**Hand-over after the visit: long-travel dial indicator**

The customer checks moulded and turned parts of very different heights. Short-travel gauges have to be reset for every part. They want a mechanical dial indicator, with plunger, round dial and pointer, that covers 30 mm and reads 0.01 mm.

**Reading**
- One pointer turn per millimetre, clockwise as the plunger goes in, like their other gauges.
- Whole millimetres readable without counting turns.
- Same reading from either direction, within half a division.
- Zero settable by hand anywhere and staying put; two settable tolerance marks.

**Fit**
- Holder: 8 H7 bore, 16 mm thick, for an 8 h6 stem.
- Gauges stand side by side at 60 mm pitch. A rail behind them allows 10 mm from stem axis to back.
- Their tips screw in with M2.5 threads up to 5 mm long.
- 180 g at most; the stands are light.

**Touch and duty**
- Tip down: 1.5 N at most, rising by no more than 0.6 N over the range. Some parts are thin.
- Sometimes used tip up; the plunger must still come out by itself.
- Plunger play in its guides 0.04 mm at most.
- 50,000 full strokes. Operators let the plunger snap back, and push or pull it against its stops with up to 100 N.
- Dust and oil mist, no immersion. Windows get wiped with a thumb, about 10 N, which must not disturb the pointer. Their store changes scratched windows without special tools.

**Business**
- 10,000 a year, works cost under 30 euros.
- We have a general precision shop: milling, turning, grinding, presses, gear hobbing from module 0.3 up, laser work, heat treatment and assembly. Outside suppliers cover castings, mouldings, extrusions, springs, sintered parts, coatings, bearings and electronics.

## Design

## What a soft touch over 30 mm demands

A rise of 0.6 N over 30 mm allows 0.02 N/mm for everything that pushes the plunger out. Tip up, the same springs must lift the moving parts, which weigh about 15 g (0.15 N). The spring must therefore be soft and already stretched at rest.

The other cases are 100 N on either stop, a snap-back from full travel, and 10 N on the window.

## Main choices

| Question | Chosen | Rejected, and why |
|---|---|---|
| Guiding the plunger | Two bushes, 75.7 mm over their outer ends | One 20 mm guide in the stem: 0.04 mm of play swings the ball, 43 mm further out, by 0.09 mm instead of 0.023 mm |
| First gear step | 10-tooth pinion, 66-tooth wheel | 16-tooth pinion: needs 15:1, so a 106-tooth wheel of 32 mm. It reaches 33 mm from the dial's centre; the pitch allows a round case 30 mm |
| Taking up backlash | Hairspring on the millimetre counter, one turn per stroke | On the intermediate arbor, three turns: the same spring would reach 700 MPa instead of 390 MPa |
| Return force | Long extension spring beside the plunger | Lever with torsion spring: a 60° swing needs a 30 mm arm across the gear train |
| Case | Aluminium, 13 cm³, 35 g | Brass, 110 g: the gauge would weigh about 210 g |

## Exactly one turn per millimetre

The cost aim rules out special fine-pitch hobs, so all gears have module 0.3. The plunger's rack turns the 10-tooth pinion, and its 66-tooth wheel drives a 7-tooth pinion under the pointer. Profile shifts of +0.45 and +0.6 keep these small pinions free of undercut.

One turn per millimetre needs a rack pitch of 66/(7 × 10) = 0.94286 mm. The natural pitch, 0.3π = 0.94248 mm, would build up 0.012 mm of error over 30 mm, more than a division. The rack is cut to the true pitch.

From the pointer's pinion, a 70-tooth wheel and a 19:57 pair turn the millimetre hand once in 30 mm.

## Slack removed at the slow end

The hairspring loads the last wheel, so every mesh keeps the same flanks touching. It is 0.1 × 1.2 mm bronze, about 222 mm long, opened 1.5 turns at rest and 2.5 at full travel. Torque is EI/L × angle = 11/222 × 9.4 to 15.7 rad = 0.47 to 0.78 N mm, or 0.10 to 0.16 N at the plunger.

## Return spring, guide and stops

The return spring has 38.25 coils of 0.18 mm wire, 3 mm outside. Its rate is 81,500 × 0.18⁴/(8 × 2.82³ × 38.25) = 0.0125 N/mm. It is 10.7 mm long free, wound with 0.042 N of initial tension, and works from 17.8 to 48.3 mm, with 0.13 to 0.51 N. At full travel its hooks bend at about 1,340 MPa, about half the wire's strength.

It hooks on a pin screwed across the plunger. The pin's 1.75 mm end runs in a 1.8 mm slot and keeps the rack facing its pinion. The pin's collar meets the top bush after 30.5 mm. Outward, a rubber ring under the top cap lands on that bush and softens the snap-back. The rack extends 1.5 pitches beyond the pinion, so it stays in mesh while the ring gives.

## Layers between rail and window

The plunger's axis lies 8.5 mm from the back. The two large wheels turn between it and a 2 mm main plate, and the counter gears and hairspring lie in front of the plate, under the dial. The pointer's shaft runs in the end of a bronze pipe, and the counter wheel turns on the outside of that pipe. This saves a sixth jewel, again for cost.

Main plate and gears shift as one in slots to set the rack mesh.

## A bezel that turns, holds and comes off

The bezel carries scale ring, window and limit markers. A five-lobed wire clip holds it, and a wave washer adds friction. The rear wall of its clip groove slopes at 45°, so a firm pull removes it for a new window. The window is domed and stands 1.3 mm clear of the pointer's hub.

## Materials and processes at 10,000 a year

| Pieces | Material | Process and what it asks |
|---|---|---|
| Case | Aluminium 6061 | Turned, milled; both cross seats reamed in line |
| Stem | Stainless 303 | Turned; last ground to 8 h6 with its bush pressed in, because the bush swells it |
| Bushes, centre pipe | Phosphor bronze | Turned, reamed; bushes bored to 4.4 mm first and reamed in place |
| Plunger | Stainless 420, bar at 35 HRC | Ground; rack cut last, with no quench after it |
| Contact point; top cap | Steel C45; aluminium | Turned, knurled; thread reliefs |
| Guide pin | Bolt steel | Headed, rolled, hardened, ground |
| Pinions, take-up arbor | Stainless 420 | Turned, hardened, ground; pinions hobbed |
| Counter pinion | Stainless 303 | Turned, reamed, hobbed |
| Plate, bridges, two large wheels | Brass C260 | Blanked, reamed; wheels hobbed |
| Counter wheel, slotted guide, small turned fittings | Brass | Cut from bar; ductile grade where riveted or staked |
| Dials, back cover | Aluminium 5052 | Flat sheet; dials engraved and cut by laser |
| Hands | Aluminium | Blanked strip, painted |
| Bezel | Aluminium 6063 | Turned from ribbed extruded tube, so the finger ribs need no milling |
| Window | Acrylic | Moulded; gate on a flat hidden by the markers |
| Springs, washer, clip, markers | Spring steel, bronze | Wound, bent or blanked |

Bought: the 3 mm ball, five ruby jewels, the 4 × 1.5 O-ring and all screws.

## Order of assembly

1. Press the stem's bush into the stem and finish-grind the stem; press stem, top bush and spring anchor into the case; ream both bushes in line.
2. Press jewels, pipe and hairspring stud into the plate and bridges; rivet the pillars.
3. Fit arbors and bridges, then the counter pinion and counter wheel; solder the hairspring's end.
4. Lay the movement in out of mesh, slide in the plunger, fit the guide pin, wind the hairspring, engage the rack and tighten.
5. Fit point, buffer ring, cap, return spring and guide.
6. Fit counter dial, clip, washer, scale ring and hands; snap on the bezel; close the back and calibrate.

## Check against the brief

| Target | Verdict |
|---|---|
| 30 mm range, one clockwise turn per mm | Met: 30.5 mm stroke, exact ratio |
| Whole millimetres | Met: one counter turn in 30 mm |
| Same reading both ways | To be tested |
| Zero stays; two marks | Marks provided; holding friction to be tested |
| 8 h6 stem, 16 mm holder | Length met: 16.9 mm clear of the bezel. Diameter over the pressed bush to be gauged: at worst 7.995 + 0.007 = 8.002 mm, over h6, so the last grind has to follow the pressing |
| 60 mm pitch; 10 mm to back | Met: 57.5 mm over the ribs; 8.5 mm |
| M2.5 tips | Met: hole 6 mm deep |
| 180 g | Met: about 135 g from volumes |
| 1.5 N tip down | Met by sum: 0.13 + 0.10 + 0.15 = 0.38 N at rest, 0.82 N at the end, about 0.9 N with friction |
| Rise of 0.6 N | Met by sum: 0.38 + 0.07 = 0.45 N, about 0.50 N with friction, 0.53 N with a spring 10% stiff |
| Returns tip up | To be tested: 0.13 + 0.10 − 0.15 = 0.08 N before friction |
| 0.04 mm play | Met by sum: 0.015 to 0.035 mm |
| 50,000 strokes | To be tested; hook life estimated at 100,000 or more |
| 100 N on stops | Cap and pin met by sum: cap neck 39 MPa against 275 MPa yield, pin thread root 90 N mm/0.338 mm³ = 266 MPa against 640 MPa, which asks for hardening to class 8.8. Rubber ring and the top bush's press fit to be tested; grip of the pointer's hub still open |
| Snap-back | To be tested; rack load estimated at 110 N |
| 10 N on window | Met by sum: even a flat 1.2 mm sheet would bend about 0.7 mm, against 1.3 mm |
| Dust and mist; window change | To be tested; bezel pull estimated at 35 to 60 N |
| 30 euros | Not costed; pieces and assembly to be priced before release |

Bushes reamed before pressing close unevenly and would leave 0.013 to 0.05 mm of play, too much on about one gauge in ten. Tighter running fits throughout would not cure that, because they would bind at the other end of the tolerances. Instead, the bushes are bored small and reamed in line once they are pressed in, so that their uneven closing no longer counts: 0.015 mm of least play + 0.008 mm for H6 bores + 0.012 mm for an h7 plunger = 0.035 mm at most. The rise and the thin tip-up margin also pull against each other, because the case has no room to stretch the spring further at rest. A spring of 0.0158 N/mm would need no initial tension, but 10% stiff it would let the force rise by 0.64 N. The return spring therefore has 0.0125 N/mm, so that even 10% stiff it gives 1.1 × 30 × 0.0125 + 0.07 + 0.05 = 0.53 N, and its initial tension keeps 0.13 N at rest. Whatever a batch lacks of that tension comes off the tip-up margin, so the spring's drawing needs a least tension, set from the tip-up test. The pointer is only pressed on, so a plunger struck hard against its inner stop can shift it. The gauge is not shockproof. This stays open: the hub's grip has to be worked out against the jolt when a 100 N push runs into the pin, and if it is too weak, the inner stop needs a buffer too.

design.py (build123d, millimetres) builds the pieces and their assembly, and ends with product, the parts list, where each made piece names the folder of its shop programs. Its other words: bodies: what moves as one, the first standing still; joins: how the copies of a body hold; joints: a tree, each at 0 in the pose drawn; stops: copies that meet at the end of a range; couples: gears, screws, belts and cables; springs: their two ends; order: each copy with the way it comes from, and how far; show: about six seconds of the product at work; in_place: wound, tied or threaded where it sits; yearly: how many are made in a year; spec: the ratings, loads, sizes and flows of such a product; aside: pushed off its place meanwhile; tolerances: datums, sizes and fits that matter, by piece. Part 1 of 2:

FILE: design.py
from math import acos, asin, cos, degrees, pi, radians, sin, tan

from build123d import *


# Fits
PLAY = 0.03  # taken off a shaft that runs
SEAT_GRIP, GRIP, FINE_GRIP = 0.04, 0.03, 0.02  # interference in the case's cross seats, of small turned parts, and of ground ones
SHAKE = 0.05  # end play at a shoulder; on arbors it is set by pushing the jewel
LEAD = 0.15  # lead-in chamfer
GLUE_GAP = 0.2

# Case and back cover; names that end in _Z are heights above the back
CASE_D, CASE_EDGE, AXIS_Z, BEZEL_Z = 54.2, 0.3, 8.5, 16.3
CASE_BORE, NECK_D, COLLAR_D, WINDOW_D, DECK_Z, COLLAR_Z = 45, 51.5, 34, 30.5, 19, 20
COVER_D, COVER_T, COVER_HOLE, COVER_SINK = 52.6, 1.5, 2, 3.6
COVER_SCREWS = [tuple(p.position)[:2] for p in PolarLocations(24.1, 4, 45)]
COVER_THREAD, COVER_SCREW_L, COVER_HEAD_D, COVER_HEAD_H, COVER_TAP = 1.6, 5, 3, 1, 4.2  # ISO 7046
SEAT_D, SPOT_D, SPOT_X = 7.2, 8.2, 26.9  # seats of stem and top bush
MOUNT_SCREWS, MESH_SHIFT = [(0, 19.7), (0, -19.7)], 0.6  # slots that set the mesh with the rack
MOUNT_SEAT_W, MOUNT_SEAT_Z = 4.4, 17.8
RELIEF_W, RELIEF_Z, SPRING_Y = 4, 10.6, 6.5
RELIEFS = [[(19, SPRING_Y), (23.2, SPRING_Y)], [(-22.2, 0), (-22.2, 9.4), (-14, 14.5)]]  # room for spring and guide

# Stem, bushes and spindle
STEM_D, STEM_L = 8, 21.5  # 8 h6, for the 8 H7 holder of ISO 463
STEM_SWELL = 0.007  # it is ground low in h6 by what its bush swells it
NOSE_D, NOSE_L, NOSE_HOLE = 7.2, 2.7, 4.7
STEM_SPIGOT, STEM_BORE, STEM_SEAT_END = 4.3, 5.6, 20
STEM_BUSH_D, STEM_BUSH_L, STEM_BUSH_AT = 5.5, 4, 15.5
FLANGE_D, FLANGE_T = 8, 2.4  # of the top bush
BUFFER_BORE, BUFFER_CORD = 4, 1.5  # an O-ring, stretched over the spindle, cushions the cap when the spindle is let go
SPINDLE_D, SPINDLE_L = 4.5, 114.5
STROKE = 30.5  # with 0.5 of over-travel
SPINDLE_PLAY = 0.015  # the bushes are bored 0.1 small, and reamed in line to SPINDLE_D once they are pressed in
SPINDLE_X, SPINDLE_R = -SPOT_X - FLANGE_T - BUFFER_CORD, (SPINDLE_D - SPINDLE_PLAY) / 2
END_THREAD, END_THREAD_L, END_TAP = 2.5, 5, 6  # M2.5 contact thread of ISO 463
END_NECK_D, END_NECK_L = 1.8, 1.4  # thread relief
CAP_D, CAP_L, CAP_EDGE = 7.5, 5.7, 0.3
POINT_D, POINT_GRIP, POINT_L, POINT_LIP_D = 5.2, 4.3, 5.2, 3.4
BALL_D, BALL_AT = 3, 4.7
KNURL_PITCH, KNURL_ROW, KNURL_DEPTH = 0.6, 0.5, 0.09  # flat-topped diamonds

# Guide and return spring
PIN_X, PIN_D, PIN_L, PIN_COLLAR_D, PIN_COLLAR_L = 7.5, 1.9, 7.6, 2.8, 1
PIN_THREAD, PIN_THREAD_L, PIN_TAP, PIN_NECK_D, PIN_NECK_L = 2, 2.4, 3, 1.74, 0.4
PIN_END_D, PIN_END_L, PIN_SLOT_W, PIN_SLOT_DEPTH = 1.75, 2, 0.4, 0.5
HOOK_D, HOOK_W, HOOK_AT = 1.6, 0.6, SPRING_Y - SPINDLE_R  # the pin's groove for the spring's hook
TOP_BUSH_L = SPOT_X + PIN_X - STROKE - PIN_COLLAR_D / 2  # its inner end stops the pin
GUIDE_X, GUIDE_Y, GUIDE_L, GUIDE_W, GUIDE_T, GUIDE_MITRE = -23.9, 8.5, 34, 7, 3.5, 50
GUIDE_SLOT_W, GUIDE_SLOT_DEPTH, GUIDE_POSTS = 1.8, 2, [(-8, 13), (6, 13)]
ANCHOR_X, ANCHOR_D, ANCHOR_DEPTH, ANCHOR_NECK_D, ANCHOR_HEAD_L = 23.6, 2, 2, 1.4, 0.8
ANCHOR_COLLAR_D, ANCHOR_COLLAR_L = 3, 0.5  # a hollow punch presses on the collar, over the head
SPRING_WIRE, SPRING_D, SPRING_COILS, SPRING_FREE = 0.18, 3, 38.25, 10.7  # with 0.042 N of initial tension it pulls with 0.13 to 0.51 N; the hooks stand crosswise
SPRING_X = PIN_X - (HOOK_D + SPRING_WIRE) / 2
SPRING_L = ANCHOR_X + (ANCHOR_NECK_D + SPRING_WIRE) / 2 - SPRING_X

# Gear train, each gear as (teeth, profile shift, addendum)
MODULE = 0.3
PRESSURE_ANGLE, DEDENDUM, BACKLASH = 20, 1.25, 0.02
RACK_PINION, FIRST_WHEEL, CENTRE_PINION = (10, 0.45, 0.9), (66, -0.6, 1), (7, 0.6, 0.8)
RACK_PITCH = FIRST_WHEEL[0] / (CENTRE_PINION[0] * RACK_PINION[0])
RACK_GAPS, RACK_LINE = 36, SPINDLE_R - MODULE
TAKE_UP_WHEEL = (70, -0.6, 1)  # three turns in 30 mm
COUNTER_PINION, COUNTER_WHEEL = (19, 0.25, 1), (57, 0.25, 1)
FIRST_R, TAKE_UP_R = (MODULE * (big[0] + CENTRE_PINION[0]) / 2 for big in (FIRST_WHEEL, TAKE_UP_WHEEL))
FIRST_ANGLE = -degrees(asin((RACK_LINE + MODULE * (RACK_PINION[0] / 2 + RACK_PINION[1])) / FIRST_R))
FIRST = (FIRST_R * cos(radians(FIRST_ANGLE)), FIRST_R * sin(radians(FIRST_ANGLE)))
CENTRE, TAKE_UP = (0, 0), (-TAKE_UP_R, 0)
RACK_OVERRUN = 1.5  # pitches of rack beyond the pinion at rest, which keep its teeth in mesh while the buffer gives
RACK_START = FIRST[0] - SPINDLE_X - RACK_OVERRUN * RACK_PITCH  # first gap, from the spindle's top end

# Frame of the movement
PLATE_D, PLATE_T, PLATE_Z = 43.4, 2, 14.8
PLATE_TOP = PLATE_Z + PLATE_T
BRIDGE_T, BRIDGE_R, WHEEL_BRIDGE_Z, PINION_BRIDGE_Z = 1.2, 3, 12.3, 6  # heights of their inner faces
SHORT_PILLARS, LONG_PILLARS = [(-13, -13.5), (-1.5, -8.6)], [(1.5, -13), (8.5, -16.5)]
PILLAR_D, PILLAR_TAP, POST_TAP, SPIGOT_D, SPIGOT_L, RIVET_FLARE = 4.5, 2.4, 3.2, 3, 0.8, 0.3
SCREW_D, SCREW_HOLE, SCREW_L, GUIDE_SCREW_L, SCREW_HEAD_D, SCREW_HEAD_H = 2, 2.2, 3, 6, 4, 1.6
JEWEL_D, JEWEL_T, PIVOT_D, PIVOT_L, JOURNAL_D = 2.5, 1, 0.8, 1.2, 1.2
JEWEL_SEAT, JEWEL_Z = JEWEL_D - FINE_GRIP, PLATE_TOP - JEWEL_T  # jewelling reamers are sold undersize
PIPE_D, PIPE_BORE, PIPE_TOP = 1.6, 0.9, 21  # the centre pinion runs in the end of the centre pipe, the counter wheel on its outside
PIPE_FOOT_D, PIPE_FLANGE_D, PIPE_FLANGE_T = 3, 3.6, 0.2
PIPE_NOSE_L = 0.4  # its tapered nose leads the counter wheel on

# Arbors, wheels and hairspring
SHOULDER_D, WHEEL_BORE, WHEEL_COLLAR_D, WHEEL_COLLAR_L, TIP_D = 1.6, 2, 3, 0.7, 1
TAPER_D, TAPER_END_D = 0.7, 0.6  # the pointer's seat is parallel through the hub's socket; the taper beyond leads the hub on
STUB_D, STUB_L, STUB_BITE = 3, 2, 0.08  # stubs of the rack pinion's teeth bite into the first wheel
WHEEL_Z, WHEEL_T, WHEEL_HOLES, WHEEL_HOLE_D, WHEEL_HOLE_R = 12.7, 1, 5, 4.5, 5.5
RACK_PINION_Z, CENTRE_PINION_W, COUNTER_PINION_W, COUNTER_Z = 6.5, 1.4, 1.6, 17.7
COUNTER_WHEEL_Z, COUNTER_WHEEL_T, TUBE_D, TUBE_BOSS_D, TUBE_Z = 18.8, 0.5, 2.4, 5, 19.4  # the counter dial keeps the boss down
TUBE_FOOT, TUBE_PLAY = PLATE_TOP + PIPE_FLANGE_T + SHAKE, 0.06  # the collets close the tube by up to half of its play
HAIR_T, HAIR_W, HAIR_R, HAIR_PITCH, HAIR_TURNS = 0.1, 1.2, 3, 0.56, 7  # behind the counter wheel, from where it loads every mesh
HAIR_PRELOAD = 540  # degrees that it is opened with the spindle out; the stroke opens it one turn more, so its coils draw apart
HAIR_OUTER_R, HAIR_Z = HAIR_R + HAIR_TURNS * HAIR_PITCH, (PLATE_TOP + COUNTER_WHEEL_Z - HAIR_W) / 2
HAIR_START, HAIR_KNEE, HAIR_ANGLE = (-1.8, 1.6), 0.8, 190
HAIR_TAIL_R, HAIR_TAIL_TURN = 40, 11  # the terminal curve to the stud takes its share of the preload, so the coils stay centred
HAIR_COLLET_D, HAIR_COLLET_L, HAIR_COLLET_FLAT = 5, COUNTER_WHEEL_Z - TUBE_FOOT, 2.1
STUD_D, STUD_L, STUD_SPIGOT_D, SLIT_W = 4, 1.7, 2, 0.4
STUD_ANGLE, HAIR_TAIL_CENTRE = HAIR_ANGLE - HAIR_TAIL_TURN, Vector(HAIR_OUTER_R - HAIR_TAIL_R, 0).rotate(Axis.Z, HAIR_ANGLE)
STUD, HAIR_END = (tuple(HAIR_TAIL_CENTRE + Vector(HAIR_TAIL_R, -along).rotate(Axis.Z, STUD_ANGLE))[:2]
                  for along in (STUD_D / 2, STUD_D))  # clear of the counter wheel, for soldering
HAIR_LEAD = degrees(asin((HAIR_START[1] - HAIR_KNEE) / (HAIR_R - HAIR_KNEE)))
HAIR_LEG = (HAIR_R - HAIR_KNEE) * cos(radians(HAIR_LEAD)) - HAIR_START[0]
HAIR_BENDS = [(HAIR_KNEE, 90 - HAIR_LEAD), (HAIR_R, 180 + HAIR_LEAD), *((HAIR_R + k * HAIR_PITCH / 2, 180) for k in range(1, 2 * HAIR_TURNS)),
              (HAIR_TAIL_R, HAIR_TAIL_TURN)]

# Bezel, crystal and markers
BEZEL_D, BEZEL_H, BEZEL_ROUND, LIP_D, LIP_T = 56.4, 9.5, 0.9, 53.6, 0.5
SIGHT_D, SIGHT_LAND, SIGHT_TOP_D = 49.2, 0.3, 50.8  # the wall round the scale opens toward the crystal
RIBS, RIB_R, RIB_CREST_D, RIB_FROM, RIB_TO = 96, 0.6, 57.5, 2.1, 6.2
CRYSTAL_D, CRYSTAL_T, CRYSTAL_Z = 52.2, 1.2, 22.5
CRYSTAL_RISE = 1.5  # domed, so that a thumb can't press it onto the pointer's hub
CRYSTAL_SEAT_D = 52.6  # room for elastic glue
CRYSTAL_FLAT = 25.7  # a flat on the rim, under the markers, keeps the gate's vestige off the bezel
BEZEL_PLAY, BEZEL_LEAD = 0.08, 0.8
KEY_D, KEY_R, KEY_PLAY = 2, 25.5, 0.25  # a notch keys the scale ring
CLIP_Z, CLIP_GROOVE, CLIP_ROOT_D, CLIP_CREST_D = 17.9, 0.7, 49.6, 52.3
CLIP_FLOOR, CLIP_RAMP = 0.5, (CLIP_CREST_D - NECK_D) / 2  # the bezel's groove has a 45 degree back wall, so a firm pull takes it off
CLIP_WIRE, CLIP_LOBES, CLIP_GAP, CLIP_PRELOAD = 0.6, 5, 4, 0.3  # flats in the case's groove, lobes in the bezel's
CLIP_FLAT_R = (CLIP_ROOT_D + CLIP_WIRE) / 2
CLIP_INSET = ((CLIP_CREST_D - CLIP_WIRE) / 2 + CLIP_PRELOAD - CLIP_FLAT_R) / (1 / cos(pi / CLIP_LOBES) - 1)
CLIP_BEND_R, CLIP_FLAT = CLIP_FLAT_R - CLIP_INSET, 2 * CLIP_INSET * tan(pi / CLIP_LOBES)
CLIP_FLATS = [(CLIP_FLAT - CLIP_GAP) / 2] + [CLIP_FLAT] * (CLIP_LOBES - 1)
WAVE_D, WAVE_BORE, WAVE_T, WAVE_GAP = 51, 45, 0.2, 1
WAVE_FLAT, WAVE_RUN, WAVE_RISE, WAVE_BEND_R = 4, 10, 1.3, 6  # its crests press on the scale ring
MARKER_D, MARKER_BORE, MARKER_T, MARKER_Z = 54.6, 51, 0.4, 24.4
MARKER_SPLIT, MARKER_PRELOAD = 1.7, 0.2  # drawn free; its groove closes the split to 0.4
FINGER_W, FINGER_TIP_R, FINGER_BEVEL, FINGER_ROUND = 2.1, 20.3, 1.8, 0.2
LOW_LIMIT, HIGH_LIMIT = 274.5, 196

# Dials and hands
DIAL_D, DIAL_Z = 32.2, 19.5
DIAL_HOLE, DIAL_T = 4, 1
SCALE_D, SCALE_BORE, SCALE_Z = 51.3, 32.8, 20.3  # its rim lies under the bezel
DIAL_TICKS, SCALE_TICKS = (30, 15, 2.1, 3.2), (100, 24.6, 2.5, 3.6)  # count, outer radius, length, length of each fifth
TICK_W, TICK_DEPTH = 0.25, 0.25
ZERO_ANGLE, COUNTER_ANGLE = 234, 182
HAND_T, HAND_Z, POINTER_Z, HAND_FLARE = 0.25, 21, 22, 55
COUNTER_HAND = (4.6, 14.5, 4.5, 1.4, 0.4)  # boss, reach, distance and width of the neck, width of the tip
POINTER = (4, 23.4, 6, 1, 0.3)
HUB_D, HUB_T, HUB_EDGE, HUB_SINK_D = 4, 0.45, 0.3, 1.2
HUB_TOP = POINTER_Z + HAND_T + HUB_T
HUB_SHANK_D, COLLET_D, COLLET_FLANGE_D, STAKE = 2, 3.2, 4.5, 0.25
SOCKET_D, SOCKET_Z, SOCKET_TOP = 1.1, 21.2, POINTER_Z - STAKE  # the hub's thin socket yields, so it grips alike at any tolerance

ON_FACE = (Align.CENTER, Align.CENTER, Align.MIN)


def on_spindle(x, way=1):
    return Location((x, 0, AXIS_Z), (0, 90 * way, 0))


def upright(place, z, turn=0):
    return Location((*place, z), (0, 0, turn))


def inverted(place, z, turn=0):
    return upright(place, z, turn) * Rot(180, 0, 0)


def steps(start, *rows, mode=Mode.ADD):
    """Round steps along z, each given as (diameter, where it ends)."""
    for d, end in rows:
        with Locations((0, 0, (start + end) / 2)):
            Cylinder(d / 2, abs(end - start), mode=mode)
        start = end


def taper(start, end, mode=Mode.ADD):
    """A cone along z, its ends given as (diameter, z)."""
    with Locations((0, 0, start[1])):
        Cone(start[0] / 2, end[0] / 2, end[1] - start[1], align=ON_FACE, mode=mode)


def rim(part, end):
    """The outer edge of the lowest (0) or the highest (-1) face."""
    return part.faces().sort_by(Axis.Z)[end].outer_wire().edges()


def split_ring(d, bore, gap):
    """A flat ring that is open on -x."""
    with BuildSketch() as ring:
        Circle(d / 2)
        Circle(bore / 2, mode=Mode.SUBTRACT)
        Rectangle(d, gap, align=(Align.MAX, Align.CENTER), mode=Mode.SUBTRACT)
    return ring.sketch


def threaded_end(thread, length, neck_d, neck_l):
    """A stud below z = 0, with a neck at its shoulder."""
    with BuildPart() as stud:
        steps(-length, (thread, -neck_l), (neck_d, 0))
        chamfer(rim(stud, 0), (thread - neck_d) / 2)
    return stud.part


def knurl(d, start, end):
    """Rows of diamonds that stand on a core and reach diameter d."""
    count, rows = round(pi * d / KNURL_PITCH), int((end - start) / KNURL_ROW)
    wide, long = KNURL_PITCH / 4, KNURL_ROW / 2
    with BuildPart() as diamond:
        with BuildSketch(Plane.YZ.offset(d / 2)):
            Polygon((wide, 0), (0, long), (-wide, 0), (0, -long))
        extrude(amount=-1.3 * KNURL_DEPTH, taper=-45)
    return [upright(CENTRE, (start + end) / 2 + (row - rows / 2) * KNURL_ROW, (k + row / 2 + 1 / 4) * 360 / count) * diamond.part
            for row in range(1, rows) for k in range(count)]


def tip_diameter(teeth, shift, addendum):
    return MODULE * (teeth + 2 * (shift + addendum))


def gear(teeth, shift, addendum):
    """Involute outline with a tooth on +x."""
    pitch, angle = MODULE * teeth / 2, radians(PRESSURE_ANGLE)
    base, root, tip = pitch * cos(angle), pitch + (shift - DEDENDUM) * MODULE, tip_diameter(teeth, shift, addendum) / 2
    half = (MODULE * (pi / 2 + 2 * shift * tan(angle)) - BACKLASH) / (2 * pitch) + tan(angle) - angle
    foot = max(base, root)

    def flank(r, side):
        roll = acos(min(base / r, 1))
        return Vector(r, 0).rotate(Axis.Z, side * degrees(half - tan(roll) + roll))

    with BuildLine() as tooth:
        for side in (-1, 1):
            ThreePointArc(*[flank(r, side) for r in (foot, (foot + tip) / 2, tip)])
            if foot > root:
                Line(flank(root, side), flank(foot, side))
        RadiusArc(flank(tip, 1), flank(tip, -1), tip)
        RadiusArc(flank(root, -1).rotate(Axis.Z, 360 / teeth), flank(root, 1), root)
    return Face(Wire([place * edge for place in PolarLocations(0, teeth).local_locations for edge in tooth.edges()]))


def ticks(count, radius, short, long):
    """Graduations on a dial's face, each fifth one longer."""
    with BuildSketch(Plane.XY.offset(DIAL_T)) as marks:
        for number, length in ((count, short), (count // 5, long)):
            with PolarLocations(radius - length / 2, number):
                Rectangle(length, TICK_W)
    return marks.sketch


def make_case():
    neck = NECK_D - BEZEL_PLAY
    with BuildPart() as case:
        steps(COVER_T, (CASE_D, BEZEL_Z - SHAKE), (neck, CLIP_Z - CLIP_GROOVE / 2), (CLIP_ROOT_D, CLIP_Z + CLIP_GROOVE / 2),
              (neck, DECK_Z), (COLLAR_D, COLLAR_Z))
        chamfer(rim(case, 0), CASE_EDGE)
        steps(COVER_T, (CASE_BORE, PLATE_TOP), (WINDOW_D, DIAL_Z), (DIAL_D + GLUE_GAP, COLLAR_Z), mode=Mode.SUBTRACT)
        with Locations(on_spindle(SPOT_X), on_spindle(-SPOT_X, -1)):
            steps(-SPOT_X, (SEAT_D, 0), (SPOT_D, SPOT_D), mode=Mode.SUBTRACT)
        with BuildSketch():
            for path in RELIEFS:
                for a, b in zip(path, path[1:]):
                    SlotCenterPoint((Vector(a) + Vector(b)) / 2, b, RELIEF_W)
        extrude(amount=RELIEF_Z, mode=Mode.SUBTRACT)
        with BuildSketch(), Locations(MOUNT_SCREWS):
            SlotCenterToCenter(MESH_SHIFT, SCREW_HOLE, rotation=90)
        extrude(amount=DECK_Z, mode=Mode.SUBTRACT)
        with BuildSketch(Plane.XY.offset(MOUNT_SEAT_Z)), Locations(MOUNT_SCREWS):
            SlotCenterToCenter(MESH_SHIFT, MOUNT_SEAT_W, rotation=90)
        extrude(amount=SCREW_HEAD_H, mode=Mode.SUBTRACT)
        with Locations(COVER_SCREWS):
            steps(COVER_T, (COVER_THREAD, COVER_T + COVER_TAP), mode=Mode.SUBTRACT)
        with Locations((ANCHOR_X, SPRING_Y)):
            steps(RELIEF_Z, (ANCHOR_D, RELIEF_Z + ANCHOR_DEPTH), mode=Mode.SUBTRACT)
    return case.part


def make_back_cover():
    with BuildPart() as cover:
        steps(0, (COVER_D, COVER_T))
        with Locations(Plane.XY.offset(COVER_T)), Locations(COVER_SCREWS):
            CounterSinkHole(COVER_HOLE / 2, COVER_SINK / 2, counter_sink_angle=90)
    return cover.part


def make_stem():
    with BuildPart() as stem:
        steps(-STEM_SPIGOT, (SEAT_D + SEAT_GRIP, 0), (STEM_D - STEM_SWELL, STEM_L - NOSE_L))
        taper((STEM_D - STEM_SWELL, STEM_L - NOSE_L), (NOSE_D, STEM_L))
        chamfer(rim(stem, 0), LEAD)
        steps(-STEM_SPIGOT, (STEM_BORE, STEM_BUSH_AT), (STEM_BUSH_D, STEM_SEAT_END), (NOSE_HOLE, STEM_L), mode=Mode.SUBTRACT)
    return stem.part


def make_stem_bush():
    with BuildPart() as bush:
        steps(0, (STEM_BUSH_D + GRIP, STEM_BUSH_L))
        chamfer(rim(bush, -1), LEAD)
        Hole(SPINDLE_D / 2)
    return bush.part


def make_top_bush():
    with BuildPart() as bush:
        steps(-FLANGE_T, (FLANGE_D, 0), (SEAT_D + SEAT_GRIP, TOP_BUSH_L))
        chamfer(rim(bush, 0) + rim(bush, -1), LEAD)
        Hole(SPINDLE_D / 2)
    return bush.part

def make_spindle():
    mouth = RACK_PITCH / 2 + BACKLASH + 2 * MODULE * tan(radians(PRESSURE_ANGLE))
    with BuildPart() as spindle:
        steps(0, (2 * SPINDLE_R, SPINDLE_L))
        chamfer(rim(spindle, 0) + rim(spindle, -1), LEAD)
        with BuildSketch(Plane.ZY), Locations([(RACK_START + k * RACK_PITCH, -SPINDLE_R) for k in range(RACK_GAPS)]):  # rack
            Trapezoid(mouth, (1 + DEDENDUM) * MODULE, 90 - PRESSURE_ANGLE, align=(Align.CENTER, Align.MIN))
        extrude(amount=SPINDLE_R, both=True, mode=Mode.SUBTRACT)
        with Locations(upright(CENTRE, 0), inverted(CENTRE, SPINDLE_L)):
            steps(0, (END_THREAD, END_TAP), mode=Mode.SUBTRACT)
        with Locations(Location((0, SPINDLE_R, PIN_X - SPINDLE_X), (90, 0, 0))):
            steps(0, (PIN_THREAD, PIN_TAP), mode=Mode.SUBTRACT)
    return spindle.part

def make_contact_point():
    core = POINT_D - 2 * KNURL_DEPTH
    with BuildPart() as point:
        steps(0, (core, POINT_GRIP))
        taper((core, POINT_GRIP), (POINT_LIP_D, POINT_L))
        add(threaded_end(END_THREAD, END_THREAD_L, END_NECK_D, END_NECK_L))
        steps(BALL_AT - BALL_D / 2, (BALL_D, BALL_AT), mode=Mode.SUBTRACT)
        with Locations((0, 0, BALL_AT)):  # the lip is staked over the ball
            Sphere(BALL_D / 2, arc_size1=0, align=ON_FACE, mode=Mode.SUBTRACT)
        add(knurl(POINT_D, 0, POINT_GRIP))
    return point.part


def make_top_cap():
    with BuildPart() as cap:
        steps(0, (CAP_D - 2 * KNURL_DEPTH, CAP_L))
        chamfer(rim(cap, 0) + rim(cap, -1), CAP_EDGE - KNURL_DEPTH)
        add(threaded_end(END_THREAD, END_THREAD_L, END_NECK_D, END_NECK_L))
        add(knurl(CAP_D, CAP_EDGE, CAP_L - CAP_EDGE))
    return cap.part


def make_guide_pin():
    with BuildPart() as pin:
        steps(0, (PIN_COLLAR_D, PIN_COLLAR_L), (PIN_D, HOOK_AT - HOOK_W / 2), (HOOK_D, HOOK_AT + HOOK_W / 2),
              (PIN_D, PIN_L - PIN_END_L), (PIN_END_D, PIN_L))
        add(threaded_end(PIN_THREAD, PIN_THREAD_L, PIN_NECK_D, PIN_NECK_L))
        with Locations((0, 0, PIN_L - PIN_SLOT_DEPTH)):
            Box(PIN_COLLAR_D, PIN_SLOT_W, PIN_SLOT_DEPTH, align=ON_FACE, mode=Mode.SUBTRACT)
    return pin.part


def make_slotted_guide():
    with BuildPart() as guide:
        with BuildSketch():
            Polygon((0, 0), (GUIDE_L, 0), (GUIDE_L, GUIDE_W), (GUIDE_W * tan(radians(GUIDE_MITRE)), GUIDE_W), align=None)
            with Locations((-GUIDE_X, -GUIDE_Y)), Locations(GUIDE_POSTS):
                Circle(SCREW_HOLE / 2, mode=Mode.SUBTRACT)
        extrude(amount=GUIDE_T / 2, both=True)
        Box(GUIDE_L, GUIDE_SLOT_DEPTH, GUIDE_SLOT_W, align=(Align.MIN, Align.MIN, Align.CENTER), mode=Mode.SUBTRACT)
    return guide.part


def make_spring_anchor():
    floor = RELIEF_Z - AXIS_Z
    with BuildPart() as anchor:
        steps(-HOOK_W / 2 - ANCHOR_HEAD_L, (ANCHOR_D, -HOOK_W / 2), (ANCHOR_NECK_D, HOOK_W / 2), (ANCHOR_D, floor - ANCHOR_COLLAR_L),
              (ANCHOR_COLLAR_D, floor), (ANCHOR_D + GRIP, floor + ANCHOR_DEPTH))
        chamfer(rim(anchor, -1), LEAD)
    return anchor.part


def make_return_spring():
    with BuildPart() as spring:
        steps(0, (SPRING_D, SPRING_L))
        Hole(SPRING_D / 2 - SPRING_WIRE)
    return spring.part


def make_main_plate():
    with BuildPart() as plate:
        steps(0, (PLATE_D, PLATE_T))
        Hole(PIPE_FOOT_D / 2)
        with Locations(FIRST, TAKE_UP):
            Hole(JEWEL_SEAT / 2)
        with Locations(Plane.XY.offset(PLATE_T)), Locations(SHORT_PILLARS + LONG_PILLARS + GUIDE_POSTS):
            CounterSinkHole(SPIGOT_D / 2, SPIGOT_D / 2 + RIVET_FLARE, counter_sink_angle=90)
        with Locations(STUD):
            Hole(STUD_SPIGOT_D / 2)
        with Locations(MOUNT_SCREWS):
            Hole(SCREW_D / 2)
    return plate.part


def make_centre_pipe():
    top, journal = PIPE_TOP - PLATE_TOP, PIPE_D - TUBE_PLAY
    with BuildPart() as pipe:
        steps(-PLATE_T, (PIPE_FOOT_D + GRIP, 0), (PIPE_FLANGE_D, PIPE_FLANGE_T), (journal, top - PIPE_NOSE_L))
        taper((journal, top - PIPE_NOSE_L), (journal - 2 * LEAD, top))
        chamfer(rim(pipe, 0), LEAD)
        steps(-PLATE_T, (PIPE_BORE, top - PIVOT_L), (PIVOT_D, top), mode=Mode.SUBTRACT)
    return pipe.part


def bridge(pivots, pillars):
    with BuildPart() as plate:
        with BuildSketch():
            Polygon(*pivots, *pillars, align=None)
            offset(amount=BRIDGE_R)
        extrude(amount=BRIDGE_T)
        with Locations(pivots):
            Hole(JEWEL_SEAT / 2)
        with Locations(pillars):
            Hole(SPIGOT_D / 2)
    return plate.part


def make_wheel_bridge():
    return bridge([CENTRE, TAKE_UP], SHORT_PILLARS)


def make_pinion_bridge():
    return bridge([FIRST], LONG_PILLARS)


def pillar(level, spigot):
    """Reaches from the main plate back to that level, where a spigot may locate a bridge."""
    length = PLATE_Z - level
    with BuildPart() as post:
        steps(0, (PILLAR_D, length), (SPIGOT_D, length + PLATE_T - RIVET_FLARE))
        taper((SPIGOT_D, length + PLATE_T - RIVET_FLARE), (SPIGOT_D + 2 * RIVET_FLARE, length + PLATE_T))  # riveted flush with the plate
        if spigot:
            steps(-SPIGOT_L, (SPIGOT_D - PLAY, 0))
        steps(-SPIGOT_L, (SCREW_D, PILLAR_TAP if spigot else POST_TAP), mode=Mode.SUBTRACT)
    return post.part


def make_short_pillar():
    return pillar(WHEEL_BRIDGE_Z, spigot=True)


def make_long_pillar():
    return pillar(PINION_BRIDGE_Z, spigot=True)


def make_guide_post():
    return pillar(AXIS_Z + GUIDE_T / 2, spigot=False)


def make_rack_pinion():
    foot = PINION_BRIDGE_Z + SHAKE
    start, seat, top = RACK_PINION_Z - foot, WHEEL_Z - foot, JEWEL_Z - SHAKE - foot
    with BuildPart() as pinion:
        with BuildSketch(Plane.XY.offset(start)):
            add(gear(*RACK_PINION))
        extrude(amount=seat - start)
        with BuildSketch(Plane.XY.offset(seat)):
            add(gear(*RACK_PINION))
            Circle((STUB_D + STUB_BITE) / 2, mode=Mode.INTERSECT)
        extrude(amount=STUB_L)
        steps(-PIVOT_L, (JOURNAL_D - PLAY, 0), (SHOULDER_D, top), (JOURNAL_D - PLAY, top + PIVOT_L))
    return pinion.part


def make_centre_pinion():
    foot = WHEEL_BRIDGE_Z + SHAKE
    with BuildPart() as pinion:
        steps(-PIVOT_L, (PIVOT_D - PLAY, 0), (SHOULDER_D, PLATE_Z - SHAKE - foot), (PIVOT_D - PLAY, SOCKET_Z - foot),
              (TAPER_D + FINE_GRIP, SOCKET_TOP - foot))
        taper((TAPER_D + FINE_GRIP, SOCKET_TOP - foot), (TAPER_END_D, HUB_TOP - LEAD - foot))
        with BuildSketch(Plane.XY.offset(WHEEL_Z + WHEEL_T / 2 - foot)):
            add(gear(*CENTRE_PINION))
        extrude(amount=CENTRE_PINION_W / 2, both=True)
    return pinion.part


def make_take_up_arbor():
    foot = WHEEL_BRIDGE_Z + SHAKE
    seat = WHEEL_Z + WHEEL_T - foot
    with BuildPart() as arbor:
        steps(-PIVOT_L, (PIVOT_D - PLAY, 0), (WHEEL_BORE + FINE_GRIP, seat), (WHEEL_COLLAR_D, seat + WHEEL_COLLAR_L),
              (SHOULDER_D, JEWEL_Z - SHAKE - foot), (JOURNAL_D - PLAY, COUNTER_Z - foot), (TIP_D + FINE_GRIP, COUNTER_Z + COUNTER_PINION_W - foot))
    return arbor.part


def wheel(teeth, bore):
    with BuildPart() as disc:
        with BuildSketch():
            add(gear(*teeth))
        extrude(amount=WHEEL_T)
        Hole(bore / 2)
        with PolarLocations(WHEEL_HOLE_R, WHEEL_HOLES):
            Hole(WHEEL_HOLE_D / 2)
    return disc.part


def make_first_wheel():
    return wheel(FIRST_WHEEL, STUB_D)


def make_take_up_wheel():
    return wheel(TAKE_UP_WHEEL, WHEEL_BORE)


def make_counter_pinion():
    with BuildPart() as pinion:
        with BuildSketch():
            add(gear(*COUNTER_PINION))
        extrude(amount=COUNTER_PINION_W)
        Hole(TIP_D / 2)
    return pinion.part


def make_counter_wheel():
    with BuildPart() as counter:
        steps(0, (TUBE_D + GRIP, COUNTER_WHEEL_Z - TUBE_FOOT), (TUBE_BOSS_D, TUBE_Z - TUBE_FOOT), (TUBE_D + GRIP, PIPE_TOP - TUBE_FOOT))
        with BuildSketch(Plane.XY.offset(COUNTER_WHEEL_Z - TUBE_FOOT)):
            add(gear(*COUNTER_WHEEL))
        extrude(amount=COUNTER_WHEEL_T)
        with Locations(inverted(CENTRE, 0)):  # the mouth leads onto the centre pipe and clears the radius at its flange
            CounterSinkHole(PIPE_D / 2, PIPE_D / 2 + LEAD, counter_sink_angle=90)
    return counter.part


def make_hairspring():
    with BuildPart() as spring:
        with BuildLine():
            line = PolarLine(HAIR_START, HAIR_LEG, 0)
            for radius, angle in HAIR_BENDS:
                line = JernArc(line @ 1, line % 1, radius, -angle)
            PolarLine(line @ 1, STUD_D, direction=line % 1)
        with BuildSketch(Plane.YZ.offset(HAIR_START[0])), Locations((HAIR_START[1], HAIR_W / 2)):
            Rectangle(HAIR_T, HAIR_W)
        sweep()
    return spring.part


def make_hairspring_collet(staked=True):
    """Staking flattens the lip beside the slit, and closes it on and under the spring's inner leg."""
    flank, low = HAIR_START[1] - HAIR_T / 2, HAIR_Z - TUBE_FOOT
    with BuildPart() as collet:
        steps(0, (HAIR_COLLET_D, HAIR_COLLET_L))
        with Locations((0, 0, HAIR_COLLET_L)):
            CounterSinkHole(TUBE_D / 2, TUBE_D / 2 + LEAD, counter_sink_angle=90)
        for y, width, z in [(flank, HAIR_T, low), (HAIR_COLLET_FLAT, HAIR_COLLET_D, 0)] if staked else [(flank, SLIT_W, 0)]:
            with Locations((0, y, z)):
                Box(HAIR_COLLET_D, width, low + HAIR_W - z, align=(Align.CENTER, Align.MIN, Align.MIN), mode=Mode.SUBTRACT)
    return collet.part


def make_hairspring_stud():
    with BuildPart() as stud:
        steps(-PLATE_T, (STUD_SPIGOT_D + GRIP, 0), (STUD_D, STUD_L))
        chamfer(rim(stud, 0), LEAD)
        with Locations((0, 0, HAIR_Z - PLATE_TOP)):  # the spring's tail drops into this slit
            Box(STUD_D, SLIT_W, STUD_L, align=ON_FACE, mode=Mode.SUBTRACT)
    return stud.part


def make_counter_dial():
    with BuildPart() as dial:
        steps(0, (DIAL_D, DIAL_T))
        Hole(DIAL_HOLE / 2)
        extrude(ticks(*DIAL_TICKS), -TICK_DEPTH, mode=Mode.SUBTRACT)
        with BuildSketch(Plane.XY.offset(DIAL_T)):  # base line of the scale
            Circle(DIAL_TICKS[1] + TICK_W / 2)
            Circle(DIAL_TICKS[1] - TICK_W / 2, mode=Mode.SUBTRACT)
        extrude(amount=-TICK_DEPTH, mode=Mode.SUBTRACT)
    return dial.part


def make_scale_ring():
    with BuildPart() as ring:
        with BuildSketch():
            Circle(SCALE_D / 2)
            with Locations((KEY_R, 0)):
                Circle((KEY_D - KEY_PLAY) / 2)
        extrude(amount=DIAL_T)
        Hole(SCALE_BORE / 2)
        extrude(ticks(*SCALE_TICKS), -TICK_DEPTH, mode=Mode.SUBTRACT)
    return ring.part


def make_wave_washer():
    foot = WAVE_FLAT / 2
    with BuildPart() as washer:
        extrude(split_ring(WAVE_D, WAVE_BORE, WAVE_GAP), 2 * WAVE_RISE, both=True)
        with BuildSketch(Plane.XZ):
            with BuildLine():
                FilletPolyline((0, 0), (foot, 0), (foot + WAVE_RUN, WAVE_RISE), (foot + 2 * WAVE_RUN, 0), (WAVE_D, 0), radius=WAVE_BEND_R)
                mirror(about=Plane.YZ)
                offset(amount=WAVE_T / 2)
            make_face()
        extrude(amount=WAVE_D, both=True, mode=Mode.INTERSECT)
    return washer.part


def make_bezel_clip():
    with BuildPart() as clip:
        with BuildLine():
            at, way = Vector(CLIP_GAP / 2, -CLIP_FLAT_R), Vector(1, 0)
            for length in CLIP_FLATS:
                flat = Line(at, at + way * length)
                lobe = JernArc(flat @ 1, way, CLIP_BEND_R, 360 / CLIP_LOBES)
                at, way = lobe @ 1, lobe % 1
            Line(at, at + way * CLIP_FLATS[0])
        with BuildSketch(Plane.YZ.offset(CLIP_GAP / 2)), Locations((-CLIP_FLAT_R, 0)):
            Circle(CLIP_WIRE / 2)
        sweep()
    return clip.part


def make_bezel():
    groove, land, seat = CLIP_Z + CLIP_GROOVE / 2 - CLIP_FLOOR - BEZEL_Z, SCALE_Z + DIAL_T - BEZEL_Z, CRYSTAL_Z - BEZEL_Z
    inner, outer = RIB_CREST_D / 2 - 2 * RIB_R, RIB_CREST_D / 2 + RIB_R
    with BuildPart() as rib:
        with Locations(upright((inner + RIB_R, 0), 0, 180)):
            Cylinder(RIB_R, BEZEL_H, align=ON_FACE)
        with BuildSketch(Plane.XZ):  # its ends are turned off at 45 degrees
            Polygon((0, RIB_FROM + RIB_R - outer), (outer, RIB_FROM + RIB_R), (outer, RIB_TO - RIB_R), (0, RIB_TO - RIB_R + outer), align=None)
        revolve(mode=Mode.INTERSECT)
    with BuildPart() as bezel:
        steps(0, (BEZEL_D, BEZEL_H))
        fillet(rim(bezel, -1), BEZEL_ROUND)
        steps(0, (NECK_D, groove), (CLIP_CREST_D, groove + CLIP_FLOOR), (NECK_D, land), (SIGHT_D, seat),
              (CRYSTAL_SEAT_D, MARKER_Z - BEZEL_Z), (MARKER_D, BEZEL_H - LIP_T), (LIP_D, BEZEL_H), mode=Mode.SUBTRACT)
        taper((NECK_D, groove - CLIP_RAMP), (CLIP_CREST_D, groove), Mode.SUBTRACT)
        taper((SIGHT_D, land + SIGHT_LAND), (SIGHT_TOP_D, seat), Mode.SUBTRACT)
        chamfer(bezel.faces().sort_by(Axis.Z)[0].inner_wires().edges(), BEZEL_LEAD)  # leads over the clip
        with Locations((KEY_R, 0)):
            steps(0, (KEY_D, land), mode=Mode.SUBTRACT)
        with PolarLocations(0, RIBS):
            add(rib)
    return bezel.part


def make_crystal():
    with BuildPart() as crystal:
        with BuildSketch(Plane.XZ):
            with BuildLine():
                edge = Polyline((SIGHT_TOP_D / 2, 0), (CRYSTAL_D / 2, 0), (CRYSTAL_D / 2, CRYSTAL_T))
                middle = Line((0, CRYSTAL_RISE), (0, CRYSTAL_RISE + CRYSTAL_T))
                for side in (0, 1):
                    TangentArc(middle @ side, edge @ side, tangent=(1, 0))
            make_face()
        revolve()
        split(bisect_by=Plane.YZ.offset(CRYSTAL_FLAT), keep=Keep.BOTTOM)
    return crystal.part


def make_limit_marker():
    root = (MARKER_BORE + MARKER_D) / 4
    with BuildPart() as marker:
        with BuildSketch() as ring:
            add(split_ring(MARKER_D + 2 * MARKER_PRELOAD, MARKER_BORE, MARKER_SPLIT))  # presses outward in its groove
            Polygon((FINGER_TIP_R, 0), (root, 0), (root, FINGER_W), (FINGER_TIP_R + FINGER_BEVEL, FINGER_W), align=None)
            fillet(ring.vertices().filter_by_position(Axis.X, 0, root), FINGER_ROUND)
        extrude(amount=MARKER_T)
    return marker.part

def hand(boss, reach, neck_at, neck, tip, bore):
    with BuildPart() as blade:
        with BuildSketch():
            with BuildLine():
                end = CenterArc((reach - tip / 2, 0), tip / 2, 0, 90)
                side = Line(end @ 1, (neck_at, neck / 2))
                back = CenterArc((0, 0), boss / 2, HAND_FLARE, 180 - HAND_FLARE)
                TangentArc(side @ 1, back @ 0, tangent=side % 1)
                mirror(about=Plane.XZ)
            make_face()
        extrude(amount=HAND_T)
        Hole(bore / 2)
    return blade.part


def make_pointer():
    return hand(*POINTER, HUB_SHANK_D)


def make_counter_hand():
    return hand(*COUNTER_HAND, COLLET_D)


def make_pointer_hub():
    with BuildPart() as hub:  # staked under the pointer
        steps(SOCKET_Z - HUB_TOP, (SOCKET_D, -HUB_T - HAND_T - STAKE), (HUB_SHANK_D + 2 * STAKE, -HUB_T - HAND_T), (HUB_SHANK_D, -HUB_T), (HUB_D, 0))
        chamfer(rim(hub, -1), HUB_EDGE)
        CounterSinkHole(TAPER_D / 2, HUB_SINK_D / 2, counter_sink_angle=90)
    return hub.part


def make_hand_collet():
    with BuildPart() as collet:  # staked over the counter hand
        steps(TUBE_Z - HAND_Z, (COLLET_D, -HAND_T), (COLLET_FLANGE_D, 0), (COLLET_D, HAND_T), (COLLET_D + 2 * STAKE, HAND_T + STAKE))
        Hole(TUBE_D / 2)
    return collet.part

def make_jewel(bore):
    with BuildPart() as jewel:
        steps(0, (JEWEL_D, JEWEL_T))
        Hole(bore / 2)
    return jewel.part


def make_ball():
    with BuildPart() as ball:
        Sphere(BALL_D / 2)
    return ball.part


def make_buffer_ring():
    with BuildPart() as ring:
        Torus((BUFFER_BORE + BUFFER_CORD) / 2, BUFFER_CORD / 2)
    return ring.part


def cross_recess(z, size):
    with Locations(upright(CENTRE, z), upright(CENTRE, z, 90)):
        Box(size, size / 4, size, mode=Mode.SUBTRACT)


def make_screw(length):
    with BuildPart() as screw:
        steps(-length, (SCREW_D, 0), (SCREW_HEAD_D, SCREW_HEAD_H))
        fillet(rim(screw, -1), SCREW_HEAD_H / 2)
        chamfer(rim(screw, 0), SCREW_D / 8)
        cross_recess(SCREW_HEAD_H, SCREW_D)
    return screw.part


def make_cover_screw():
    cone = (COVER_HEAD_D - COVER_THREAD) / 2
    with BuildPart() as screw:
        steps(-COVER_SCREW_L, (COVER_THREAD, cone - COVER_HEAD_H), (COVER_HEAD_D, 0))
        taper((COVER_THREAD, -COVER_HEAD_H), (COVER_HEAD_D, cone - COVER_HEAD_H))
        cross_recess(0, COVER_THREAD)
    return screw.part


if __name__ == "__main__":
    screw, guide_screw, cover_screw = make_screw(SCREW_L), make_screw(GUIDE_SCREW_L), make_cover_screw()
    pivot_jewel, shaft_jewel, marker = make_jewel(PIVOT_D), make_jewel(JOURNAL_D), make_limit_marker()
    short_pillar, long_pillar, guide_post = make_short_pillar(), make_long_pillar(), make_guide_post()
    assembly = Compound(children=[
        Location() * make_case(),  # Case-1
        inverted(CENTRE, COVER_T) * make_back_cover(),  # Back cover-1
        *[inverted(p, 0) * cover_screw for p in COVER_SCREWS],  # Cover screw
        on_spindle(SPOT_X) * make_stem(),  # Stem-1
        on_spindle(SPOT_X + STEM_BUSH_AT) * make_stem_bush(),  # Stem bush-1
        on_spindle(-SPOT_X) * make_top_bush(),  # Top bush-1
        on_spindle(SPINDLE_X) * make_spindle(),  # Spindle-1
        on_spindle(SPINDLE_X + BUFFER_CORD / 2) * make_buffer_ring(),  # Buffer ring-1
        on_spindle(SPINDLE_X, -1) * make_top_cap(),  # Top cap-1
        on_spindle(SPINDLE_X + SPINDLE_L) * make_contact_point(),  # Contact point-1
        on_spindle(SPINDLE_X + SPINDLE_L + BALL_AT) * make_ball(),  # Ball-1
        Location((PIN_X, SPINDLE_R, AXIS_Z), (-90, 0, 0)) * make_guide_pin(),  # Guide pin-1
        Location((GUIDE_X, GUIDE_Y, AXIS_Z)) * make_slotted_guide(),  # Slotted guide-1
        *[upright(p, AXIS_Z + GUIDE_T / 2) * guide_post for p in GUIDE_POSTS],  # Guide post
        *[inverted(p, AXIS_Z - GUIDE_T / 2) * guide_screw for p in GUIDE_POSTS],  # Guide screw
        Location((ANCHOR_X, SPRING_Y, AXIS_Z)) * make_spring_anchor(),  # Spring anchor-1
        Location((SPRING_X, SPRING_Y, AXIS_Z), (0, 90, 0)) * make_return_spring(),  # Return spring-1
        upright(CENTRE, PLATE_Z) * make_main_plate(),  # Main plate-1
        upright(CENTRE, PLATE_TOP) * make_centre_pipe(),  # Centre pipe-1
        *[upright(p, WHEEL_BRIDGE_Z) * short_pillar for p in SHORT_PILLARS],  # Short pillar
        *[upright(p, PINION_BRIDGE_Z) * long_pillar for p in LONG_PILLARS],  # Long pillar
        upright(CENTRE, WHEEL_BRIDGE_Z - BRIDGE_T) * make_wheel_bridge(),  # Wheel bridge-1
        upright(CENTRE, PINION_BRIDGE_Z - BRIDGE_T) * make_pinion_bridge(),  # Pinion bridge-1
        *[inverted(p, WHEEL_BRIDGE_Z - BRIDGE_T) * screw for p in SHORT_PILLARS],  # Screw
        *[inverted(p, PINION_BRIDGE_Z - BRIDGE_T) * screw for p in LONG_PILLARS],  # Screw
        *[upright(p, MOUNT_SEAT_Z) * screw for p in MOUNT_SCREWS],  # Screw
        *[upright(p, JEWEL_Z) * shaft_jewel for p in (TAKE_UP, FIRST)],  # Shaft jewel
        inverted(FIRST, PINION_BRIDGE_Z) * shaft_jewel,  # Shaft jewel-3
        *[inverted(p, WHEEL_BRIDGE_Z) * pivot_jewel for p in (CENTRE, TAKE_UP)],  # Pivot jewel
        upright(FIRST, PINION_BRIDGE_Z + SHAKE, 90 + RACK_OVERRUN * 360 / RACK_PINION[0]) * make_rack_pinion(),  # Rack pinion-1
        upright(FIRST, WHEEL_Z, FIRST_ANGLE + 180 / FIRST_WHEEL[0]) * make_first_wheel(),  # First wheel-1
        upright(CENTRE, WHEEL_BRIDGE_Z + SHAKE, FIRST_ANGLE) * make_centre_pinion(),  # Centre pinion-1
        upright(TAKE_UP, WHEEL_BRIDGE_Z + SHAKE) * make_take_up_arbor(),  # Take-up arbor-1
        upright(TAKE_UP, WHEEL_Z, -FIRST_ANGLE * CENTRE_PINION[0] / TAKE_UP_WHEEL[0]) * make_take_up_wheel(),  # Take-up wheel-1
        upright(CENTRE, HAIR_Z, HAIR_ANGLE) * make_hairspring(),  # Hairspring-1
        upright(CENTRE, TUBE_FOOT, HAIR_ANGLE) * make_hairspring_collet(),  # Hairspring collet-1
        upright(STUD, PLATE_TOP, STUD_ANGLE + 90) * make_hairspring_stud(),  # Hairspring stud-1
        upright(TAKE_UP, COUNTER_Z) * make_counter_pinion(),  # Counter pinion-1
        upright(CENTRE, TUBE_FOOT) * make_counter_wheel(),  # Counter wheel-1
        upright(CENTRE, DIAL_Z) * make_counter_dial(),  # Counter dial-1
        upright(CENTRE, HAND_Z) * make_hand_collet(),  # Hand collet-1
        upright(CENTRE, HAND_Z, COUNTER_ANGLE) * make_counter_hand(),  # Counter hand-1
        upright(CENTRE, POINTER_Z, ZERO_ANGLE) * make_pointer(),  # Pointer-1
        upright(CENTRE, HUB_TOP) * make_pointer_hub(),  # Pointer hub-1
        upright(CENTRE, DECK_Z + WAVE_T / 2) * make_wave_washer(),  # Wave washer-1
        upright(CENTRE, CLIP_Z) * make_bezel_clip(),  # Bezel clip-1
        upright(CENTRE, SCALE_Z, ZERO_ANGLE) * make_scale_ring(),  # Scale ring-1
        upright(CENTRE, BEZEL_Z, ZERO_ANGLE) * make_bezel(),  # Bezel-1
        upright(CENTRE, CRYSTAL_Z) * make_crystal(),  # Crystal-1
        upright(CENTRE, MARKER_Z + PLAY, LOW_LIMIT) * marker,  # Limit marker-1
        inverted(CENTRE, MARKER_Z + 2 * (PLAY + MARKER_T), HIGH_LIMIT) * marker,  # Limit marker-2
    ])


def made(folder, material, finish, **more):
    return {"folder": folder, "material": material, "finish": finish, **more}


def thread(male, d, start, end):
    return {"male": male, "d": d, "pitch": PITCH[d], "from": start, "to": end}


def copies(name, *numbers):
    return [f"{name}-{n}" for n in numbers]


def hinge(name, place, on="frame", **more):
    return {"name": name, "type": "hinge", "on": on, "moves": name, "at": [*place, PLATE_Z], "axis": FRONT, **more}


def put(way, travel, *names):
    return {"put": list(names), "from": way, "travel": travel}


def group(name, first, *rest):
    return {"group": name, "steps": [{"put": [first]}, *rest]}


PITCH = {1.6: 0.35, 2: 0.4, 2.5: 0.45}
FRONT, BACK, TIP, TOP = [0, 0, 1], [0, 0, -1], [1, 0, 0], [-1, 0, 0]
END_STUD = thread(True, END_THREAD, [0, 0, -END_NECK_L], [0, 0, -END_THREAD_L])
HAIR_ENDS = [[*end, HAIR_Z + HAIR_W / 2] for end in (HAIR_END, tuple(Vector(HAIR_START).rotate(Axis.Z, HAIR_ANGLE))[:2])]
PILLARS = copies("Short pillar", 1, 2) + copies("Long pillar", 1, 2) + copies("Guide post", 1, 2)
PLATE_FITTINGS = [*copies("Shaft jewel", 1, 2), "Centre pipe-1", "Hairspring stud-1"]
MOVEMENT = ["Main plate-1", *PILLARS, *PLATE_FITTINGS, "Shaft jewel-3", *copies("Pivot jewel", 1, 2), *copies("Screw", 1, 2, 3, 4),
            "Wheel bridge-1", "Pinion bridge-1", "Rack pinion-1", "First wheel-1", "Centre pinion-1", "Take-up arbor-1", "Take-up wheel-1",
            "Counter pinion-1", "Counter wheel-1", "Hairspring collet-1", "Hairspring-1"]

product = {
    "name": "Long-stroke dial indicator, 0-30 mm",
    "yearly": 10000,
    "pieces": {
        "Case": made("case", "aluminium 6061-T6", "#c2c3c5 paint"),  # powder coat, like the cover
        "Back cover": made("back_cover", "aluminium 5052-H32", "#c2c3c5 paint"),
        "Stem": made("stem", "stainless steel 303", "stainless steel"),
        "Stem bush": made("stem_bush", "phosphor bronze", "bronze"),
        "Top bush": made("top_bush", "phosphor bronze", "bronze"),
        "Spindle": made("spindle", "stainless steel 420", "stainless steel", threads=[  # bar hardened and tempered as sold
            thread(False, END_THREAD, [0, 0, 0], [0, 0, END_TAP]),
            thread(False, END_THREAD, [0, 0, SPINDLE_L], [0, 0, SPINDLE_L - END_TAP]),
            thread(False, PIN_THREAD, [0, SPINDLE_R, PIN_X - SPINDLE_X], [0, SPINDLE_R - PIN_TAP, PIN_X - SPINDLE_X])]),
        "Top cap": made("top_cap", "aluminium 6061-T6", "black anodised", threads=[END_STUD]),  # light, so that the spindle returns tip up
        "Contact point": made("contact_point", "steel C45", "blackened steel", set=True, threads=[END_STUD]),
        "Guide pin": made("guide_pin", "bolt steel 23MnB4", "blackened steel",
                          threads=[thread(True, PIN_THREAD, [0, 0, -PIN_NECK_L], [0, 0, -PIN_THREAD_L])]),
        "Slotted guide": made("slotted_guide", "brass C360", "brass"),
        "Guide post": made("guide_post", "brass C260", "brass", set=True),
        "Spring anchor": made("spring_anchor", "brass C360", "brass"),
        "Return spring": made("return_spring", "spring steel", "steel"),  # music wire
        "Main plate": made("main_plate", "brass C260", "brass"),
        "Centre pipe": made("centre_pipe", "phosphor bronze", "bronze"),
        "Short pillar": made("short_pillar", "brass C260", "brass", set=True),
        "Long pillar": made("long_pillar", "brass C260", "brass", set=True),
        "Wheel bridge": made("wheel_bridge", "brass C260", "brass"),
        "Pinion bridge": made("pinion_bridge", "brass C260", "brass"),
        "Rack pinion": made("rack_pinion", "stainless steel 420", "stainless steel"),
        "First wheel": made("first_wheel", "brass C260", "brass"),  # hard-rolled strip
        "Centre pinion": made("centre_pinion", "stainless steel 420", "stainless steel"),
        "Take-up arbor": made("take_up_arbor", "stainless steel 420", "stainless steel"),
        "Take-up wheel": made("take_up_wheel", "brass C260", "brass"),
        "Hairspring": made("hairspring", "phosphor bronze", "bronze", flexible=True),
        "Hairspring collet": made("hairspring_collet", "brass C260", "brass", set=True),
        "Hairspring stud": made("hairspring_stud", "brass C360", "brass"),
        "Counter pinion": made("counter_pinion", "stainless steel 303", "stainless steel"),
        "Counter wheel": made("counter_wheel", "brass C360", "brass"),
        "Counter dial": made("counter_dial", "aluminium 5052-H32", "#0076bc paint"),
        "Counter hand": made("counter_hand", "aluminium 5052-H32", "#d0202a paint"),
        "Hand collet": made("hand_collet", "brass C260", "nickel", set=True),
        "Pointer": made("pointer", "aluminium 6061-T6", "black paint"),
        "Pointer hub": made("pointer_hub", "brass C260", "nickel", set=True),
        "Wave washer": made("wave_washer", "phosphor bronze", "bronze", flexible=True),
        "Bezel clip": made("bezel_clip", "stainless spring steel 301", "stainless steel", flexible=True),
        "Scale ring": made("scale_ring", "aluminium 5052-H32", "white paint"),
        "Bezel": made("bezel", "aluminium 6063-T6", "black anodised"),
        "Crystal": made("crystal", "acrylic", "clear"),
        "Limit marker": made("limit_marker", "spring steel", "blackened steel", flexible=True),
        "Ball": {"bought": "BALL 3"},
        "Buffer ring": {"bought": f"ORING {BUFFER_BORE}x{BUFFER_CORD}", "material": "rubber NBR"},
        "Screw": {"bought": f"ISO7045 M{SCREW_D}x{SCREW_L}"},
        "Guide screw": {"bought": f"ISO7045 M{SCREW_D}x{GUIDE_SCREW_L}"},
        "Cover screw": {"bought": "countersunk screw ISO 7046 M1.6x5", "material": "stainless steel 304", "finish": "stainless steel", "grams": 0.1,
                        "threads": [thread(True, COVER_THREAD, [0, 0, -1], [0, 0, -COVER_SCREW_L])]},
        # the jewels are polished ruby
        "Pivot jewel": {"bought": "ruby hole jewel 0.8 x 2.5 x 1", "material": "ruby", "finish": "#a01030 plastic", "grams": 0.02},
        "Shaft jewel": {"bought": "ruby hole jewel 1.2 x 2.5 x 1", "material": "ruby", "finish": "#a01030 plastic", "grams": 0.02},
    },
    "bodies": {
        "frame": ["Case-1"],
        "spindle": ["Spindle-1", "Buffer ring-1", "Top cap-1", "Contact point-1", "Ball-1", "Guide pin-1"],
        "first arbor": ["Rack pinion-1", "First wheel-1"],
        "pointer": ["Centre pinion-1", "Pointer hub-1", "Pointer-1"],
        "take-up": ["Take-up arbor-1", "Take-up wheel-1", "Counter pinion-1"],
        "counter": ["Counter wheel-1", "Hairspring collet-1", "Hand collet-1", "Counter hand-1"],
        "bezel": ["Bezel-1", "Crystal-1", "Scale ring-1"],
        "low limit": ["Limit marker-1"],
        "high limit": ["Limit marker-2"],
    },
